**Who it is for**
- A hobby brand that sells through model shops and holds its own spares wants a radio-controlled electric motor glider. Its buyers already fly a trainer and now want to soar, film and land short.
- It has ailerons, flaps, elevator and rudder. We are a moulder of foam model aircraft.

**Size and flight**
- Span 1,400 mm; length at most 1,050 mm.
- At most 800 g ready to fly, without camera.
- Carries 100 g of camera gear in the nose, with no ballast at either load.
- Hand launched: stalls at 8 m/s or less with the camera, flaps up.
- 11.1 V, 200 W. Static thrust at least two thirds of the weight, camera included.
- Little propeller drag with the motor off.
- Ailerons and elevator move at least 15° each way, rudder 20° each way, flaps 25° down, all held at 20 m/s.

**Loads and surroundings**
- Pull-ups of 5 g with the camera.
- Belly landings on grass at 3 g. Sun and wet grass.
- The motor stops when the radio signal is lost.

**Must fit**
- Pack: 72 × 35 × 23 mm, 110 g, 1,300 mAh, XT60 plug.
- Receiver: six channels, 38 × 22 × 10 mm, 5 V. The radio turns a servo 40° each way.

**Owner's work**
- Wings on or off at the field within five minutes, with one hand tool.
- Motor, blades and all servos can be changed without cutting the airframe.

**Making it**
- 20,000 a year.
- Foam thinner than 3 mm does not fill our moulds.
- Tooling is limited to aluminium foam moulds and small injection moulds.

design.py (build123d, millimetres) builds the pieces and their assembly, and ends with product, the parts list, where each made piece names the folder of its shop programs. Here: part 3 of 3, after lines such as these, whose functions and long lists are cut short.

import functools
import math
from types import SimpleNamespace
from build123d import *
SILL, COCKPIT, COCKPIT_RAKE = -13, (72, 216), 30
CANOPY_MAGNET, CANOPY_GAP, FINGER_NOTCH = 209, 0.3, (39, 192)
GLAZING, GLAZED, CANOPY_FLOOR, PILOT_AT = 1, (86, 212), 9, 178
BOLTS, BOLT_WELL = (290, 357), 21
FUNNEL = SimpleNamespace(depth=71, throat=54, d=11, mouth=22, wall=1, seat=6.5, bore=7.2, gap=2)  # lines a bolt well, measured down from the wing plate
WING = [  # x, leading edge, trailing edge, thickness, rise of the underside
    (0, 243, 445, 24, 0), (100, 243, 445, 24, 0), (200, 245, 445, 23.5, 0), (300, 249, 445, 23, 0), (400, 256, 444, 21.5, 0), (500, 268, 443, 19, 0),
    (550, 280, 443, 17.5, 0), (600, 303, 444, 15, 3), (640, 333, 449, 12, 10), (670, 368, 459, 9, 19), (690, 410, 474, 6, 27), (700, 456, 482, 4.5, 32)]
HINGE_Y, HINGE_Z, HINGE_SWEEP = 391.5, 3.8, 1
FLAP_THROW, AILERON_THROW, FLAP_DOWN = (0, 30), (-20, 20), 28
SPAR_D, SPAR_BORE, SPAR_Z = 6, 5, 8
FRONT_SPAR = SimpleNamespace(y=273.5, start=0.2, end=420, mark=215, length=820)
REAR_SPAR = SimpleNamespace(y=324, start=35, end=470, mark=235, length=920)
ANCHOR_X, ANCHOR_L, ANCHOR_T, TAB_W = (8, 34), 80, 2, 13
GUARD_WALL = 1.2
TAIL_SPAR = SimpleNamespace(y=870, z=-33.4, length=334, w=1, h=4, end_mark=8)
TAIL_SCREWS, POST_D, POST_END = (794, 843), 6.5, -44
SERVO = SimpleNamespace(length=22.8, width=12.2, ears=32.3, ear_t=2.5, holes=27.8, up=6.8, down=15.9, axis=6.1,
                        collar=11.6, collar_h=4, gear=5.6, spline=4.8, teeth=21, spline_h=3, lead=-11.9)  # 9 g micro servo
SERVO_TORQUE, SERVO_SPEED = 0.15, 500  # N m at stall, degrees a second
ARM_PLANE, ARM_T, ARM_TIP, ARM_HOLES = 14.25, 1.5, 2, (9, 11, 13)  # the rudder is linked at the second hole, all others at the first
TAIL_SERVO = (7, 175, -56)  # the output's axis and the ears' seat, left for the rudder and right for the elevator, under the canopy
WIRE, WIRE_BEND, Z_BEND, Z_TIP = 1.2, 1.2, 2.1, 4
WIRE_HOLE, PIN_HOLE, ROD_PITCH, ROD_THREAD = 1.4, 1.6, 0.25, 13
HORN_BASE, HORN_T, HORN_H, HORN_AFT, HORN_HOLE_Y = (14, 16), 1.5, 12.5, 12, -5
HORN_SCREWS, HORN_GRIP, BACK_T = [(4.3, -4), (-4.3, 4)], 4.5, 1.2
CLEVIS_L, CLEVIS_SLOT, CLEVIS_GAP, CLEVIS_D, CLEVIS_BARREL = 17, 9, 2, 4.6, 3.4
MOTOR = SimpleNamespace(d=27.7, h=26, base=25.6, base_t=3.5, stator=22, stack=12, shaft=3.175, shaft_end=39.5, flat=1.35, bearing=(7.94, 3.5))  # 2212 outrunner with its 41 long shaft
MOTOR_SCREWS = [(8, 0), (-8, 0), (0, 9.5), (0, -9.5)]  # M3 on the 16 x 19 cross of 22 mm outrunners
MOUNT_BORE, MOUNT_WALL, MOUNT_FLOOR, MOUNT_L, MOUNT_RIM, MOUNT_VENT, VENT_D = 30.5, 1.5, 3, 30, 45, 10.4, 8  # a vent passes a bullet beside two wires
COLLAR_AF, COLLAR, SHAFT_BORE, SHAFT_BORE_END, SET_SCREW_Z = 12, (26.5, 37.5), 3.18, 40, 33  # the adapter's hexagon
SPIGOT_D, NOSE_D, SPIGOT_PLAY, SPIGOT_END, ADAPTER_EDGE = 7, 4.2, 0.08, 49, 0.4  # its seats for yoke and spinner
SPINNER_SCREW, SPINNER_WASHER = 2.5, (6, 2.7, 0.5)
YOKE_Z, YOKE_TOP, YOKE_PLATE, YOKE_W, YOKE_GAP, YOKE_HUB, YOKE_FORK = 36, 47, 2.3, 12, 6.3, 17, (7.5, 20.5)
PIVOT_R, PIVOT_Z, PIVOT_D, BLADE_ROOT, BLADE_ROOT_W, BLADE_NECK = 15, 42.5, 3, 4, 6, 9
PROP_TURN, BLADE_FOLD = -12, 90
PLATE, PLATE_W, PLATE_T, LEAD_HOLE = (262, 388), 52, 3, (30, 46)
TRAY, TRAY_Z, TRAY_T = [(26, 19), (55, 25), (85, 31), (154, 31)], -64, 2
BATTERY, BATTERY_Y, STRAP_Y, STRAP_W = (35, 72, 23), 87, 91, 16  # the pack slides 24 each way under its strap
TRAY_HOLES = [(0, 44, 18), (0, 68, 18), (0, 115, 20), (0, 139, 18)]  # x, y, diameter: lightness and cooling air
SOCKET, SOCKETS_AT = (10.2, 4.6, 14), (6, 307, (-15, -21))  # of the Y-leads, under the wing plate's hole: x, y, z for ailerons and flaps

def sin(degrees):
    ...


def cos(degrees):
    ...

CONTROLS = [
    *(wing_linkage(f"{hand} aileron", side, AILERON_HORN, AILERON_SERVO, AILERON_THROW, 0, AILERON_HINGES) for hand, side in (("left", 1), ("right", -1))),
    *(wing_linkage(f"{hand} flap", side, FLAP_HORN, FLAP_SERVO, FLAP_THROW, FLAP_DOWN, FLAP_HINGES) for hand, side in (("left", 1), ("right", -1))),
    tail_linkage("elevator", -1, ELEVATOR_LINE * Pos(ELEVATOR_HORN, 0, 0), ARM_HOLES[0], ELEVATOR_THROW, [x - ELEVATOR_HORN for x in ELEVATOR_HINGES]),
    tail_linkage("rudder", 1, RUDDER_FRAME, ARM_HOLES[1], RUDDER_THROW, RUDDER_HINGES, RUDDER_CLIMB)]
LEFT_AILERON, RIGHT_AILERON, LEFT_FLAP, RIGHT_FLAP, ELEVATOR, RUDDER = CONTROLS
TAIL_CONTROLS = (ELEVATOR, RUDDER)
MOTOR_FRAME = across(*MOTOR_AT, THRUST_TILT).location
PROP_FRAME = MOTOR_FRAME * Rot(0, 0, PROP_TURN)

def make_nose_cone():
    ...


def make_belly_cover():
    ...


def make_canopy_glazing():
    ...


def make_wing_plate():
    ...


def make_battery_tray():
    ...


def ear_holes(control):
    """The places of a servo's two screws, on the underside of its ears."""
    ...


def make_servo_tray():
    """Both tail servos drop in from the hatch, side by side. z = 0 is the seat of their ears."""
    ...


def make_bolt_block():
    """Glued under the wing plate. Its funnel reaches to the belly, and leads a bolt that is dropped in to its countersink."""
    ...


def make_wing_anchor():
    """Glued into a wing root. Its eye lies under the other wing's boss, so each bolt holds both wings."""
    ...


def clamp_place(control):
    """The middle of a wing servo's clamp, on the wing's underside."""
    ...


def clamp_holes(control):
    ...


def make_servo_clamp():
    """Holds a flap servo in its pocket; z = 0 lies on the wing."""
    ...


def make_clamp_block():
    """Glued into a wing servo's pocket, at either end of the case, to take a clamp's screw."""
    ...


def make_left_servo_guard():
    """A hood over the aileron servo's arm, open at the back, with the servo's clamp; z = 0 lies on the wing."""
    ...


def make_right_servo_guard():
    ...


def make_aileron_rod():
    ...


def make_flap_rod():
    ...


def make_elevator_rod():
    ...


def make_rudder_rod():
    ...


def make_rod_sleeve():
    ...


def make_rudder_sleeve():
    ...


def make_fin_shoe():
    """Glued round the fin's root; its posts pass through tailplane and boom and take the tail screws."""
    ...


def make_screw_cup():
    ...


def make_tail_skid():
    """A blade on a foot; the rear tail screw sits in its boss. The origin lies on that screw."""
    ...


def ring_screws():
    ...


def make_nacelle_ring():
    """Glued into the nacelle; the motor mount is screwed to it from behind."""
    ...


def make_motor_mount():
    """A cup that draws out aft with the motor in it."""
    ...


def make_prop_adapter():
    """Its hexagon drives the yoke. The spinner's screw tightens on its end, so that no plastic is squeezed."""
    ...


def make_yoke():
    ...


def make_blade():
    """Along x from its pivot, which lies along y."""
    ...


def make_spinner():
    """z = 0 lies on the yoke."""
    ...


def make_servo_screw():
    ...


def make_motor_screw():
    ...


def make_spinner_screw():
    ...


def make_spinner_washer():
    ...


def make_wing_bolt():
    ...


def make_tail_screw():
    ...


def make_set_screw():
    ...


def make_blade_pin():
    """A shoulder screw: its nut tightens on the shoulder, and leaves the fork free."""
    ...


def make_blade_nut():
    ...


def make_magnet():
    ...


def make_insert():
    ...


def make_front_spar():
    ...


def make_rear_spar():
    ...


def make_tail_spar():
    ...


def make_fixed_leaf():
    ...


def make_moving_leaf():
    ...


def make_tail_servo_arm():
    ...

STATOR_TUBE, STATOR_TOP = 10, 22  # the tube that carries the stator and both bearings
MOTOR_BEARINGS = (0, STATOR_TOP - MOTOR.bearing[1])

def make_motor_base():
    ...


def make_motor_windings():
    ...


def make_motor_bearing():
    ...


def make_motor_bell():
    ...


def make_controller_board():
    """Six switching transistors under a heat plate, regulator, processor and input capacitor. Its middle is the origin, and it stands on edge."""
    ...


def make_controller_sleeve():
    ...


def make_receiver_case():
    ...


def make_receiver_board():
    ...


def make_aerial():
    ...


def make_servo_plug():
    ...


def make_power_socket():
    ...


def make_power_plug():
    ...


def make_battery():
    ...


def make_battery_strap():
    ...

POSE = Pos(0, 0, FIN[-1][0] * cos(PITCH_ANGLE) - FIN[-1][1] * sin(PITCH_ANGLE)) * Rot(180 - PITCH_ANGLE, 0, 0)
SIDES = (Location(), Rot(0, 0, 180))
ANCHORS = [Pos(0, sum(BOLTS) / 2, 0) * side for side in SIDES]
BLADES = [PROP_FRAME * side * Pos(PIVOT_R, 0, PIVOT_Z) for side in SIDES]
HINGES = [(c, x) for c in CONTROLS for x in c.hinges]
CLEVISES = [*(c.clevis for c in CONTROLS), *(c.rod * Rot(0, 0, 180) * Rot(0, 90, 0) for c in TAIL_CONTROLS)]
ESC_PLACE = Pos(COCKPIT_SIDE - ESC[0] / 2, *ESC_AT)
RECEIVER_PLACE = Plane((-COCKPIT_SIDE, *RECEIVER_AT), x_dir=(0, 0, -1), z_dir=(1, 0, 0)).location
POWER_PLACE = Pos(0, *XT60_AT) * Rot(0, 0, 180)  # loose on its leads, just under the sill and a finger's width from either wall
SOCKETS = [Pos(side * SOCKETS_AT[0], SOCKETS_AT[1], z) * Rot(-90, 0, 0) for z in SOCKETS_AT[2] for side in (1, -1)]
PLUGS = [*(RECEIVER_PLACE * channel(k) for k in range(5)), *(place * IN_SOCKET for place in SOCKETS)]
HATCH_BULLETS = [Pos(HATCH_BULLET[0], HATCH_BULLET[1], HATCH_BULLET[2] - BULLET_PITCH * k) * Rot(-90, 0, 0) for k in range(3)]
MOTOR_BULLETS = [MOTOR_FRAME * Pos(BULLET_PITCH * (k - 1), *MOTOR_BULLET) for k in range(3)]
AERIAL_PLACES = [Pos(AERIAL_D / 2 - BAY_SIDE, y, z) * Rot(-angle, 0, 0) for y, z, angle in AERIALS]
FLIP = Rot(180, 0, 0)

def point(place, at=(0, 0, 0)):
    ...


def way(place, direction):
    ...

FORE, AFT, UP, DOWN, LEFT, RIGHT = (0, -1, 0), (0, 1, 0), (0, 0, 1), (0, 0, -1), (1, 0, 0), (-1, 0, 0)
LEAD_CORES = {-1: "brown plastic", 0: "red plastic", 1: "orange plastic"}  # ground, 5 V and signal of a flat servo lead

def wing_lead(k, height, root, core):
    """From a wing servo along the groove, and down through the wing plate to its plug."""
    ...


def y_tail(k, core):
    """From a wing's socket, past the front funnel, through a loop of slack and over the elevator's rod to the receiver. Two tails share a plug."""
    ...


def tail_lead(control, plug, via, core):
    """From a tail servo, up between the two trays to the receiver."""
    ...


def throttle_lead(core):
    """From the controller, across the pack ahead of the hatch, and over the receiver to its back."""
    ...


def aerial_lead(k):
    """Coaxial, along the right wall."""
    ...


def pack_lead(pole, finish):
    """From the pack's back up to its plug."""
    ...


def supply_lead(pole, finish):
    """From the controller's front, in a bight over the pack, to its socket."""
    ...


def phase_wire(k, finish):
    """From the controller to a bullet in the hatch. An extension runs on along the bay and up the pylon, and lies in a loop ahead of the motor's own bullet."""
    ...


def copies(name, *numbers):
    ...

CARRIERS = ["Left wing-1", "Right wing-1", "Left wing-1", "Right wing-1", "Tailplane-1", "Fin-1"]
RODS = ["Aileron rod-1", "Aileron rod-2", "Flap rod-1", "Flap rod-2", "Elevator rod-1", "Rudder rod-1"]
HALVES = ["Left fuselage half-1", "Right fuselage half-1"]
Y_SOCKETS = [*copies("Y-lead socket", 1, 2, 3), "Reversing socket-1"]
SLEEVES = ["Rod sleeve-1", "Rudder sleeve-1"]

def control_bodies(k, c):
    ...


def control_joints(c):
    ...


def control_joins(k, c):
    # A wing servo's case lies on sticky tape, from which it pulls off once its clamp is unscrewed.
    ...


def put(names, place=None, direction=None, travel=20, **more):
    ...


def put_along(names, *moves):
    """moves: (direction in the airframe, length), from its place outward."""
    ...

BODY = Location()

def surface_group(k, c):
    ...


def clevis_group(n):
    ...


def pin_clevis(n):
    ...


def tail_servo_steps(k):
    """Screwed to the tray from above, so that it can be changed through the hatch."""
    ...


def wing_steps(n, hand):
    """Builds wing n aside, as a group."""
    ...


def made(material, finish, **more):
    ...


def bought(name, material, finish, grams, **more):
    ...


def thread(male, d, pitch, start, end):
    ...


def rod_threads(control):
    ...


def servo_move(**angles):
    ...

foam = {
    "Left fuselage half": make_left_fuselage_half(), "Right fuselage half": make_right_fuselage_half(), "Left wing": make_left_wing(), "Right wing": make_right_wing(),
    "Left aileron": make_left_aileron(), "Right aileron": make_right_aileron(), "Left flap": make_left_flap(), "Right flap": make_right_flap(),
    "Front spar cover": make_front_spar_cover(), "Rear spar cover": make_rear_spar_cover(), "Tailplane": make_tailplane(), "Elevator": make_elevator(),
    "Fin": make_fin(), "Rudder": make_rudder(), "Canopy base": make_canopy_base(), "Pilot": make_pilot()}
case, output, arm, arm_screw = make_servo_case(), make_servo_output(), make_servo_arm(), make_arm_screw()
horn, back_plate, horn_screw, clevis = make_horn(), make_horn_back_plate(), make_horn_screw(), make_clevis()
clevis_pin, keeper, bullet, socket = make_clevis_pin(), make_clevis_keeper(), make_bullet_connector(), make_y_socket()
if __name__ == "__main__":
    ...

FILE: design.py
    fixed_leaf, moving_leaf, plug, clamp_block, blade = make_fixed_leaf(), make_moving_leaf(), make_servo_plug(), make_clamp_block(), make_blade()
    assembly = Compound(children=[
        POSE * foam["Left fuselage half"],  # Left fuselage half-1
        POSE * foam["Right fuselage half"],  # Right fuselage half-1
        POSE * make_nose_cone(),  # Nose cone-1
        POSE * make_belly_cover(),  # Belly cover-1
        POSE * foam["Canopy base"],  # Canopy base-1
        POSE * make_canopy_glazing(),  # Canopy glazing-1
        POSE * Pos(0, PILOT_AT, SILL + CANOPY_FLOOR) * foam["Pilot"],  # Pilot-1
        *[POSE * Pos(0, CANOPY_MAGNET, z) * make_magnet() for z in (SILL - 3, SILL)],  # Magnet
        POSE * Pos(0, 0, -PLATE_T) * make_wing_plate(),  # Wing plate-1
        *[POSE * Pos(0, y, -PLATE_T) * make_bolt_block() for y in BOLTS],  # Bolt block
        *[POSE * Pos(0, y, -PLATE_T - FUNNEL.seat) * FLIP * make_wing_bolt() for y in BOLTS],  # Wing bolt
        POSE * Pos(0, 0, TRAY_Z - TRAY_T) * make_battery_tray(),  # Battery tray-1
        POSE * Pos(0, 0, TAIL_SERVO[2]) * make_servo_tray(),  # Servo tray-1
        POSE * Pos(0, BATTERY_Y, TRAY_Z) * make_battery(),  # Battery-1
        POSE * Pos(0, STRAP_Y, TRAY_Z) * make_battery_strap(),  # Battery strap-1
        POSE * POWER_PLACE * make_power_socket(),  # Power socket-1
        POSE * POWER_PLACE * make_power_plug(),  # Power plug-1
        POSE * ESC_PLACE * make_controller_board(),  # Controller board-1
        POSE * ESC_PLACE * make_controller_sleeve(),  # Controller sleeve-1
        *[POSE * place * bullet for place in HATCH_BULLETS + MOTOR_BULLETS],  # Bullet connector
        POSE * RECEIVER_PLACE * make_receiver_case(),  # Receiver case-1
        POSE * RECEIVER_PLACE * make_receiver_board(),  # Receiver board-1
        *[POSE * place * make_aerial() for place in AERIAL_PLACES],  # Aerial
        *[POSE * place * socket for place in SOCKETS[:3]],  # Y-lead socket
        POSE * SOCKETS[3] * socket,  # Reversing socket-1
        *[POSE * place * plug for place in PLUGS],  # Servo plug
        POSE * foam["Left wing"],  # Left wing-1
        POSE * foam["Right wing"],  # Right wing-1
        POSE * foam["Left aileron"],  # Left aileron-1
        POSE * foam["Right aileron"],  # Right aileron-1
        POSE * LEFT_FLAP.surface * LEFT_FLAP.frame.inverse() * foam["Left flap"],  # Left flap-1
        POSE * RIGHT_FLAP.surface * RIGHT_FLAP.frame.inverse() * foam["Right flap"],  # Right flap-1
        *[POSE * Pos(0, FRONT_SPAR.y, 0) * side * foam["Front spar cover"] for side in SIDES],  # Front spar cover
        *[POSE * Pos(0, REAR_SPAR.y, 0) * side * foam["Rear spar cover"] for side in SIDES],  # Rear spar cover
        POSE * Pos(-FRONT_SPAR.length / 2, FRONT_SPAR.y, SPAR_Z) * Rot(0, 90, 0) * make_front_spar(),  # Front spar-1
        POSE * Pos(-REAR_SPAR.length / 2, REAR_SPAR.y, SPAR_Z) * Rot(0, 90, 0) * make_rear_spar(),  # Rear spar-1
        *[POSE * place * make_wing_anchor() for place in ANCHORS],  # Wing anchor
        *[POSE * place * Pos(0, (BOLTS[1] - BOLTS[0]) / 2, ANCHOR_T + 5) * make_insert() for place in ANCHORS],  # Insert
        POSE * LEFT_AILERON.frame * Pos(-1, 0, -HINGE_Z) * make_left_servo_guard(),  # Left servo guard-1
        POSE * RIGHT_AILERON.frame * Pos(1, 0, -HINGE_Z) * make_right_servo_guard(),  # Right servo guard-1
        *[POSE * clamp_place(c) * make_servo_clamp() for c in (LEFT_FLAP, RIGHT_FLAP)],  # Servo clamp
        *[POSE * hole * clamp_block for c in CONTROLS[:4] for hole in clamp_holes(c)],  # Clamp block
        *[POSE * hole * Pos(0, 0, -GUARD_WALL) * FLIP * horn_screw for c in CONTROLS[:4] for hole in clamp_holes(c)],  # Clamp screw
        POSE * foam["Tailplane"],  # Tailplane-1
        POSE * Pos(0, TAIL_SPAR.y, TAIL_SPAR.z) * make_tail_spar(),  # Tail spar-1
        POSE * foam["Elevator"],  # Elevator-1
        POSE * foam["Fin"],  # Fin-1
        POSE * foam["Rudder"],  # Rudder-1
        POSE * make_fin_shoe(),  # Fin shoe-1
        POSE * Pos(0, TAIL_SCREWS[0], 0) * make_screw_cup(),  # Screw cup-1
        POSE * Pos(0, TAIL_SCREWS[1], 0) * make_tail_skid(),  # Tail skid-1
        *[POSE * Pos(0, y, POST_END - 1.5) * FLIP * make_tail_screw() for y in TAIL_SCREWS],  # Tail screw
        *[POSE * c.frame * Pos(x, 0, 0) * fixed_leaf for c, x in HINGES],  # Fixed leaf
        *[POSE * c.surface * Pos(x, 0, 0) * moving_leaf for c, x in HINGES],  # Moving leaf
        *[POSE * c.case * case for c in CONTROLS],  # Servo case
        *[POSE * c.arm * output for c in CONTROLS],  # Servo output
        *[POSE * c.arm * arm for c in CONTROLS[:4]],  # Servo arm
        *[POSE * c.arm * make_tail_servo_arm() for c in TAIL_CONTROLS],  # Tail servo arm
        *[POSE * hole * Pos(0, 0, SERVO.ear_t) * make_servo_screw() for c in TAIL_CONTROLS for hole in ear_holes(c)],  # Servo screw
        *[POSE * c.arm * Pos(0, 0, ARM_PLANE + ARM_T / 2) * arm_screw for c in CONTROLS],  # Arm screw
        *[POSE * c.rod * Rot(0, 180 * (c.side < 0), 0) * make_aileron_rod() for c in (LEFT_AILERON, RIGHT_AILERON)],  # Aileron rod
        *[POSE * c.rod * Rot(0, 180 * (c.side < 0), 0) * make_flap_rod() for c in (LEFT_FLAP, RIGHT_FLAP)],  # Flap rod
        POSE * ELEVATOR.rod * make_elevator_rod(),  # Elevator rod-1
        POSE * RUDDER.rod * make_rudder_rod(),  # Rudder rod-1
        POSE * ELEVATOR.rod * make_rod_sleeve(),  # Rod sleeve-1
        POSE * RUDDER.rod * make_rudder_sleeve(),  # Rudder sleeve-1
        *[POSE * place * clevis for place in CLEVISES],  # Clevis
        *[POSE * place * Pos(-CLEVIS_D / 2, 0, 0) * Rot(0, 90, 0) * clevis_pin for place in CLEVISES],  # Clevis pin
        *[POSE * place * Pos(0, 0.5 - CLEVIS_SLOT, 0) * Rot(-90, 0, 0) * keeper for place in CLEVISES],  # Clevis keeper
        *[POSE * c.horn * horn for c in CONTROLS],  # Horn
        *[POSE * c.horn * back_plate for c in CONTROLS],  # Horn back plate
        *[POSE * c.horn * Pos(x, y, -HORN_T) * FLIP * horn_screw for c in CONTROLS for x, y in HORN_SCREWS],  # Horn screw
        POSE * MOTOR_FRAME * make_nacelle_ring(),  # Nacelle ring-1
        POSE * MOTOR_FRAME * make_motor_mount(),  # Motor mount-1
        *[POSE * MOTOR_FRAME * Pos(x, y, MOUNT_L) * horn_screw for x, y in ring_screws()],  # Mount screw
        POSE * MOTOR_FRAME * make_motor_base(),  # Motor base-1
        POSE * MOTOR_FRAME * make_motor_windings(),  # Motor windings-1
        *[POSE * MOTOR_FRAME * Pos(0, 0, z) * make_motor_bearing() for z in MOTOR_BEARINGS],  # Motor bearing
        *[POSE * MOTOR_FRAME * Pos(x, y, -MOUNT_FLOOR) * FLIP * make_motor_screw() for x, y in MOTOR_SCREWS],  # Motor screw
        POSE * PROP_FRAME * make_motor_bell(),  # Motor bell-1
        POSE * PROP_FRAME * Rot(0, 0, -90) * make_prop_adapter(),  # Prop adapter-1
        POSE * PROP_FRAME * Pos(MOTOR.flat + 5, 0, SET_SCREW_Z) * Rot(0, 90, 0) * make_set_screw(),  # Set screw-1
        POSE * PROP_FRAME * make_yoke(),  # Yoke-1
        *[POSE * place * blade for place in BLADES],  # Blade
        *[POSE * place * Pos(0, YOKE_W / 2, 0) * Rot(-90, 0, 0) * make_blade_pin() for place in BLADES],  # Blade pin
        *[POSE * place * Pos(0, -YOKE_W / 2, 0) * Rot(90, 0, 0) * make_blade_nut() for place in BLADES],  # Blade nut
        POSE * PROP_FRAME * Pos(0, 0, YOKE_TOP) * make_spinner(),  # Spinner-1
        POSE * PROP_FRAME * Pos(0, 0, SPIGOT_END) * make_spinner_washer(),  # Spinner washer-1
        POSE * PROP_FRAME * Pos(0, 0, SPIGOT_END + SPINNER_WASHER[2]) * make_spinner_screw(),  # Spinner screw-1
    ])

    WHITE, BLACK = "white plastic", "black plastic"
    SERVO_NAME = "9 g RC servo 5 V, 320:1 plastic gears, 0.15 N m, 0.7 A at stall"
    MOTOR_NAME = "brushless outrunner motor 2212, 1950 KV, 11.1 V 200 W, shaft 3.175"
    ESC_NAME = "brushless speed controller 30 A, 2S to 3S, with brake, cut-offs for overload, heat and low voltage, and 5 V regulator of 3 A, 4.5 A peak"
    RECEIVER_NAME = "radio receiver 2.4 GHz, 6 channels, 5 V, with failsafe"
    HINGE_NAME = "pinned nylon model hinge 11 x 21"
    pieces = {
        # At FOAM_DENSITY the model weighs 695 g without its wires. With the pack in the middle of its travel it balances 67 behind the leading edge; the pack moves that 4 each way.
        **{name: made("foam", WHITE) for name in foam},
        **{name: made("ASA", WHITE) for name in ("Nose cone", "Belly cover", "Left servo guard", "Right servo guard", "Servo clamp", "Clamp block", "Wing anchor", "Fin shoe", "Screw cup", "Tail skid", "Nacelle ring", "Servo tray")},
        "Bolt block": made("ASA", BLACK),
        **{name: made("PA6", WHITE) for name in ("Horn", "Horn back plate", "Rod sleeve", "Rudder sleeve", "Spinner")},  # nylon also bears the thread locker on the spinner's screw
        "Clevis": made("PA6", WHITE, flexible=True, threads=[thread(False, WIRE, ROD_PITCH, (0, -CLEVIS_L, 0), (0, -CLEVIS_SLOT, 0))]),
        "Clevis pin": made("stainless steel 304", "stainless steel"), "Clevis keeper": made("silicone", WHITE),
        "Canopy glazing": made("PET", "clear"),
        "Motor mount": made("PA6-GF30", WHITE), "Yoke": made("PA6-GF30", WHITE), "Blade": made("PA6-GF30", BLACK),
        **{name: made("plywood", "plywood") for name in ("Wing plate", "Battery tray")},
        "Prop adapter": made("aluminium 6061-T6", "aluminium", threads=[thread(False, SPINNER_SCREW, 0.45, (0, 0, SHAFT_BORE_END + 0.7), (0, 0, SPIGOT_END)),
                                                                         thread(False, 3, 0.5, (0, SHAFT_BORE / 2, SET_SCREW_Z), (0, COLLAR_AF / 2, SET_SCREW_Z))]),
        **{name: made("stainless spring steel 301", "stainless steel", threads=rod_threads(c), **({"flexible": True} if c in TAIL_CONTROLS else {}))
           for name, c in (("Aileron rod", LEFT_AILERON), ("Flap rod", LEFT_FLAP), ("Elevator rod", ELEVATOR), ("Rudder rod", RUDDER))}}
    for name, piece in pieces.items():
        piece["folder"] = name.lower().replace(" ", "_")
    pieces |= {
        "Front spar": bought(f"pultruded carbon fibre tube 6 x 5 x {FRONT_SPAR.length}", "carbon fibre", BLACK, 11),
        "Rear spar": bought(f"pultruded carbon fibre tube 6 x 5 x {REAR_SPAR.length}", "carbon fibre", BLACK, 12.3),
        "Tail spar": bought(f"pultruded carbon fibre strip 4 x 1 x {TAIL_SPAR.length}", "carbon fibre", WHITE, 2.1),  # black under its white glue
        "Fixed leaf": bought(HINGE_NAME, "PA6", WHITE, 0.17), "Moving leaf": bought(HINGE_NAME, "PA6", WHITE, 0.12),
        "Servo case": bought(SERVO_NAME, "PA6-GF30", BLACK, 8.1),
        "Servo output": bought(SERVO_NAME, "acetal (POM)", WHITE, 0.4, threads=[thread(False, 2, 0.4, (0, 0, SERVO.up + SERVO.collar_h + SERVO.spline_h), (0, 0, SERVO.up + SERVO.collar_h - 1.5))]),
        "Servo arm": bought(f"single servo arm, 21-tooth spline, holes {WIRE_HOLE}", "acetal (POM)", WHITE, 0.3),
        "Tail servo arm": bought(f"single servo arm, 21-tooth spline, holes {PIN_HOLE}", "acetal (POM)", WHITE, 0.3),
        "Motor base": bought(MOTOR_NAME, "aluminium", "aluminium", 6, threads=[thread(False, 3, 0.5, (x, y, 0), (x, y, MOTOR.base_t)) for x, y in MOTOR_SCREWS]),
        "Motor windings": bought(MOTOR_NAME, "copper on silicon steel", "copper", 22),
        "Motor bearing": bought(MOTOR_NAME, "bearing steel", "steel", 0.7),
        "Motor bell": bought(MOTOR_NAME, "aluminium and steel", "grey anodised", 20.5),
        "Controller board": bought(ESC_NAME, "FR4", "green plastic", 22), "Controller sleeve": bought(ESC_NAME, "PVC", "yellow plastic", 2),
        "Receiver case": bought(RECEIVER_NAME, "ABS", BLACK, 3), "Receiver board": bought(RECEIVER_NAME, "FR4", "green plastic", 4),
        "Aerial": bought("quarter-wave aerial 2.4 GHz, sleeved, on a coaxial lead", "copper", "grey plastic", 0.3),
        "Battery": bought("lithium polymer battery pack 3S 11.1 V 1300 mAh 25C", "lithium polymer cells", "blue plastic", 110),  # without its balance lead
        "Battery strap": bought("hook-and-loop strap 16 x 200", "fabric", "black fabric", 2),
        "Power socket": bought("XT60 socket 60 A", "PA6", "yellow plastic", 3.5), "Power plug": bought("XT60 plug 60 A", "PA6", "yellow plastic", 3.5),
        "Bullet connector": bought("3.5 mm bullet connector pair 40 A, sleeved", "brass", BLACK, 1),
        "Y-lead socket": bought("servo lead socket, 3 pins at 2.54 mm, 3 A", "PA6", BLACK, 1),
        "Reversing socket": bought("servo lead socket with a signal reverser, 3 pins at 2.54 mm, 3 A", "PA6", BLACK, 2),  # the flap servos lie mirrored, yet must work together
        "Servo plug": bought("servo plug, 3 pins at 2.54 mm, 3 A", "PA6", BLACK, 0.5),
        "Magnet": {"bought": "MAGNET 6x3"}, "Insert": {"bought": "INSERT M3x5"},
        # Motor screws, set screw and spinner screw go in with thread locker.
        "Wing bolt": {"bought": "ISO10642 M3x16"}, "Motor screw": {"bought": "ISO7045 M3x6"}, "Arm screw": {"bought": "ISO7045 M2x5"},
        "Spinner screw": {"bought": "ISO7045 M2.5x8"}, "Spinner washer": {"bought": "ISO7089 M2.5"},
        "Horn screw": {"bought": "TAPPING 2x6.5", "finish": "blackened steel"}, "Tail screw": {"bought": "TAPPING 2.9x9.5"}, "Set screw": {"bought": "ISO4026 M3x5"},
        "Mount screw": {"bought": "TAPPING 2x6.5"}, "Clamp screw": {"bought": "TAPPING 2x6.5"}, "Servo screw": {"bought": "TAPPING 2x9.5"}, "Blade nut": {"bought": "ISO10511 M2"},
        "Blade pin": bought(f"shoulder screw {PIVOT_D} x {YOKE_W}, M2 x 3.5, class 12.9", "hardened steel", "steel", 1, threads=[thread(True, 2, 0.4, (0, 0, -YOKE_W), (0, 0, -YOKE_W - 3.5))])}
    numbered = list(enumerate(CONTROLS, 1))
    poles = ((-1, "red plastic"), (1, BLACK))

    product = {
        "name": "Sky Surfer 1400 RC motor glider",
        "yearly": 20000,
        "balances": True,
        "pieces": pieces,
        "bodies": {"airframe": HALVES,
                   **{name: parts for k, c in numbered for name, parts in control_bodies(k, c).items()},
                   "propeller": ["Motor bell-1", "Prop adapter-1", "Set screw-1", "Yoke-1", *copies("Blade pin", 1, 2), *copies("Blade nut", 1, 2), "Spinner-1", "Spinner washer-1", "Spinner screw-1"],
                   "first blade": ["Blade-1"], "second blade": ["Blade-2"]},

        "joins": [
            [*HALVES, "glue"],
            *([name, half, "glue"] for half in HALVES for name in ("Nose cone-1", "Belly cover-1", "Wing plate-1", "Battery tray-1", "Servo tray-1", "Nacelle ring-1", "Magnet-1", "Screw cup-1", "Tail skid-1")),
            *([name, "Canopy base-1", "glue"] for name in ("Canopy glazing-1", "Pilot-1", "Magnet-2")), ["Magnet-2", "Magnet-1", "magnet"],
            *([f"Bolt block-{n}", "Wing plate-1", "glue"] for n in (1, 2)),
            ["Controller sleeve-1", HALVES[0], "glue"], ["Receiver case-1", HALVES[1], "glue"],  # hook-and-loop tape, from which they pull off
            *([f"Aerial-{n}", HALVES[1], "glue"] for n in (1, 2)),  # sticky tape
            ["Battery strap-1", "Battery tray-1", "tie"], ["Battery strap-1", "Battery-1", "tie"],  # the strap closes on its own hooks
            ["Power plug-1", "Power socket-1", "press"],  # this and the servo plugs hold by their sprung contacts and pull out by hand
            *([f"Servo plug-{n}", "Receiver board-1" if n < 6 else Y_SOCKETS[n - 6], "press"] for n in range(1, 10)),
            *([f"{name}-{n}", CARRIERS[n - 1], "glue"] for n in (1, 2) for name in ("Front spar cover", "Rear spar cover", "Wing anchor")),
            *([f"Insert-{n}", f"Wing anchor-{n}", "press"] for n in (1, 2)),  # melted in
            ["Tail spar-1", "Tailplane-1", "glue"], ["Fin-1", "Fin shoe-1", "glue"], [SLEEVES[0], HALVES[1], "glue"], [SLEEVES[1], HALVES[0], "glue"],
            *(join for k, c in numbered for join in control_joins(k, c))],
        "joints": [
            {"name": "propeller", "type": "hinge", "on": "airframe", "moves": "propeller", "at": point(MOTOR_FRAME, (0, 0, STATOR_TOP / 2)), "axis": way(MOTOR_FRAME, UP)},
            *({"name": f"{name} blade", "type": "hinge", "on": "propeller", "moves": f"{name} blade", "at": point(place), "axis": way(place, FORE), "range": [0, BLADE_FOLD], "holds_by": "load"}
              for name, place in zip(("first", "second"), BLADES)),
            # A clevis is set by pushing out its pin and turning it on its rod; pinned, it cannot turn.
            *(joint for c in CONTROLS for joint in control_joints(c))],
        "stops": [{"joint": f"{name} blade", "at": angle, "between": [f"Blade-{n}", other]}
                  for n, name in ((1, "first"), (2, "second")) for angle, other in ((0, "Yoke-1"), (BLADE_FOLD, "Spinner-1"))],
        "loops": [{"between": [f"{c.name} rod", c.name], "at": point(c.clevis), "axis": way(c.frame, LEFT)} for c in CONTROLS],
        "bends": [list(pair) for pair in zip(RODS[4:], SLEEVES)],
        "drives": [
            # 1950 rpm/V gives 4.9 mN m an ampere: 18 A steady, 30 A peak, 21,600 rpm at 11.1 V
            {"joint": "propeller", "by": ["Motor windings-1", "Motor bell-1"], "rated": 0.088, "peak": 0.147, "speed": 129600},
            *({"joint": f"{c.name} servo", "by": [f"Servo case-{k}", f"Servo output-{k}"], "rated": round(SERVO_TORQUE / 3, 3), "peak": SERVO_TORQUE, "speed": SERVO_SPEED} for k, c in numbered)],
        "tools": [{"on": "Battery tray-1", "at": point(BODY, (0, TRAY_HOLES[2][1] + 10, TRAY_Z + 20)), "payload_kg": 0.1}],  # camera gear in the nose
        # Rails. 11.1 V, 32 A: from the pack through the XT60 pair and 14 AWG wires to the 30 A controller.
        #   Three 16 AWG phase wires feed the motor (18 A); they part at bullets in the hatch, where two are swapped to reverse it, and again in the nacelle.
        #   The controller senses the rotor from the windings and brakes it by shorting them.
        # 5 V, 3 A: from the controller's regulator through the throttle lead to the receiver's pins, and on to six servos (1.2 A moving, 4.2 A all stalled).
        #   Receiver channels, from the top: throttle, ailerons (plain Y-lead), flaps (reversing Y-lead), elevator, rudder. Each servo reads its own potentiometer.
        # The pack has no fuse or guard board, as is usual in flight: the controller's cut-offs protect it, and it is taken out to be charged.
        # There is no stop button: the motor arms at low throttle, stops on signal loss or a low pack, and is isolated by pulling the XT60 plug.
        "cables": [
            *(lead(pole, finish) for lead in (pack_lead, supply_lead) for pole, finish in poles),
            *(phase_wire(k, finish) for k, finish in enumerate(("red plastic", "yellow plastic", BLACK))),
            *(lead for core in LEAD_CORES for lead in (
                throttle_lead(core),
                tail_lead(ELEVATOR, 3, [((-13, 160, -65), (-1, -0.3, 0.6), FORE), ((-20.5, 158, -54), UP), ((-24, 147, -46.3), FORE)], core),
                tail_lead(RUDDER, 4, [((0, 160, -70.5), RIGHT, FORE), ((-15, 158, -69), (-1, 0, 0.3), FORE), ((-25, 157, -59), UP), ((-25, 147, -49), FORE)], core),
                *(y_tail(k, core) for k in range(4)),
                *(wing_lead(k, 4.5, 4.2, core) for k in (0, 1)), *(wing_lead(k, 7.9, 0.8, core) for k in (2, 3)))),
            aerial_lead(0), aerial_lead(1)],
        "order": [
            {"group": "motor", "steps": [
                put("Motor mount-1"), put(["Motor base-1", "Motor windings-1", "Motor bearing-1", "Motor bearing-2", "Motor bell-1"], MOTOR_FRAME, UP, 40),
                put(copies("Motor screw", 1, 2, 3, 4), MOTOR_FRAME, DOWN)]},
            {"group": "wing plate", "steps": [put("Wing plate-1"), put(copies("Bolt block", 1, 2), BODY, DOWN)]},
            {"group": "servo tray", "steps": [put("Servo tray-1"), *tail_servo_steps(5), *tail_servo_steps(6)]},
            *(clevis_group(n) for n in range(1, len(CLEVISES) + 1)),
            {"group": "right half", "steps": [
                put(HALVES[1]), put(copies("Aerial", 1, 2), BODY, LEFT, 45), put(["Receiver case-1", "Receiver board-1"], BODY, LEFT, 45),
                put(SLEEVES[0], ELEVATOR.rod, AFT, 680), put(RODS[4], ELEVATOR.rod, AFT, 720), put("@clevis 5", ELEVATOR.clevis, AFT), put("@clevis 7", ELEVATOR.rod, FORE)]},
            {"group": "rudder link", "steps": [put(SLEEVES[1]), put(RODS[5], in_place="threaded"), put("@clevis 6", RUDDER.clevis, AFT), put("@clevis 8", RUDDER.rod, FORE)]},
            # The phase wires' extensions and the Y-leads are laid into the open half, with their ends out of the hatch, the nacelle and the wing's slot.
            put(HALVES[0]), put("@rudder link", BODY, RIGHT, 45),
            put("@wing plate", BODY, RIGHT, 45), put("Battery tray-1", BODY, RIGHT, 45), put("@servo tray", BODY, RIGHT, 45), put("Magnet-1", BODY, RIGHT),
            put(["Controller board-1", "Controller sleeve-1"], BODY, RIGHT, 45), put("@right half", BODY, RIGHT, 60),
            put("Nose cone-1", BODY, FORE, 60), put("Belly cover-1", BODY, DOWN), put(["Screw cup-1", "Tail skid-1"], BODY, DOWN, 30),
            # The motor is plugged in behind the ring; its bullets and their slack then go in ahead of it.
            put("Nacelle ring-1", MOTOR_FRAME, UP, 25), put(copies("Bullet connector", 4, 5, 6), MOTOR_FRAME, UP, 80),
            put("@motor", MOTOR_FRAME, UP, 45), put(copies("Mount screw", 1, 2, 3), MOTOR_FRAME, UP),
            pin_clevis(7), pin_clevis(8), *(put(f"Bullet connector-{n}", BODY, UP, 40) for n in (3, 2, 1)), *(put(f"Servo plug-{n}", BODY, AFT, 15) for n in range(1, 6)),
            surface_group(5, ELEVATOR), surface_group(6, RUDDER),
            {"group": "tailplane", "steps": [put("Tailplane-1"), put("Tail spar-1", BODY, DOWN), put("@elevator surface", BODY, AFT, 30)]},
            {"group": "fin", "steps": [put("Fin shoe-1"), put("Fin-1", BODY, UP)]},
            put_along("@tailplane", (UP, 14), (AFT, 130)),
            put("@fin", BODY, UP, 40), put(copies("Tail screw", 1, 2), BODY, DOWN, 45), put("@rudder surface", RUDDER.frame, AFT, 60), pin_clevis(5), pin_clevis(6),
            *wing_steps(1, "left"), *wing_steps(2, "right"),
            # Each wing is plugged in beside the fuselage, to the tails that hang out of its slot. As it slides home they are drawn back from the hatch, and the plugs drop through the wing plate.
            *(step for k, c in numbered[3::-1] for step in (
                {"group": f"{c.name} plug", "steps": [put(Y_SOCKETS[k - 1]), put(f"Servo plug-{k + 5}", BODY, AFT)]},
                put_along(f"@{c.name} plug", (UP, 4 - SOCKETS_AT[2][k > 2]), ((c.side, 0, 0), 60)))),
            put("@left wing", BODY, LEFT, 70), put(["Front spar-1", "Rear spar-1"], BODY, RIGHT, 520), put("@right wing", BODY, RIGHT, 480),
            put(copies("Wing bolt", 1, 2), BODY, DOWN, 100),
            {"group": "propeller", "steps": [
                put("Yoke-1"), put(copies("Blade", 1, 2), MOTOR_FRAME, UP),
                *(put(f"{name}-{n}", place, side) for n, place in enumerate(BLADES, 1) for name, side in (("Blade pin", AFT), ("Blade nut", FORE)))]},
            put("Prop adapter-1", MOTOR_FRAME, UP), put("Set screw-1", PROP_FRAME, LEFT, 12), put("@propeller", MOTOR_FRAME, UP, 30),
            put("Spinner-1", MOTOR_FRAME, UP), put("Spinner washer-1", MOTOR_FRAME, UP, 25), put("Spinner screw-1", MOTOR_FRAME, UP, 35),
            put_along("Battery-1", (AFT, 38), (UP, 110)), put("Battery strap-1", in_place="tied"),
            {"group": "power", "steps": [put("Power socket-1"), put("Power plug-1", BODY, AFT, 10)]}, put("@power", BODY, UP, 40),
            {"group": "canopy", "steps": [put("Canopy base-1"), put("Magnet-2", BODY, DOWN), put("Pilot-1", BODY, UP, 40), put("Canopy glazing-1", BODY, UP, 60)]},
            put("@canopy", BODY, (0, sin(COCKPIT_RAKE), cos(COCKPIT_RAKE)), 70)],
        "show": [
            {"move": {**servo_move(left_flap=0.5, right_flap=0.5, elevator=-18), "propeller": 720}, "seconds": 1.2},
            {"move": {**servo_move(left_aileron=-19, right_aileron=19, rudder=24, elevator=0), "propeller": 1440}, "seconds": 1.1},
            {"move": {**servo_move(left_aileron=19, right_aileron=-19, rudder=-24, elevator=18), "propeller": 2160}, "seconds": 1.3},
            {"move": {**servo_move(left_aileron=0, right_aileron=0, rudder=0, elevator=0), "first blade": BLADE_FOLD, "second blade": BLADE_FOLD}, "seconds": 1.1},
            {"move": {**servo_move(left_flap=FLAP_DOWN, right_flap=FLAP_DOWN), "first blade": 0, "second blade": 0, "propeller": 2880}, "seconds": 1.3}],
        "spec": {"grams": 642, "size": [2 * WING[-1][0], None, None], "volts": 11.1, "watts": 200,
                 "loads": [{"on": "Yoke-1", "newtons": 6.5, "way": way(MOTOR_FRAME, DOWN)},  # thrust
                           # Unloaded on a full pack, at 24,570 rpm, each blade pulls on its pin: 21 MPa in its neck, 17 beside its eye.
                           *({"on": f"Blade-{n}", "newtons": 510, "way": way(place, LEFT), "at": point(place, (22, 0, 0))} for n, place in enumerate(BLADES, 1)),
                           {"on": "Yoke-1", "newtons": 6, "way": way(BLADES[0], LEFT)},  # blades paired to 0.03 g
                           *({"on": f"Horn-{k}", "newtons": round(1000 * SERVO_TORQUE / c.hole, 1), "way": way(c.clevis, FORE), "at": point(c.clevis)} for k, c in numbered)]},  # a stalled servo
    }
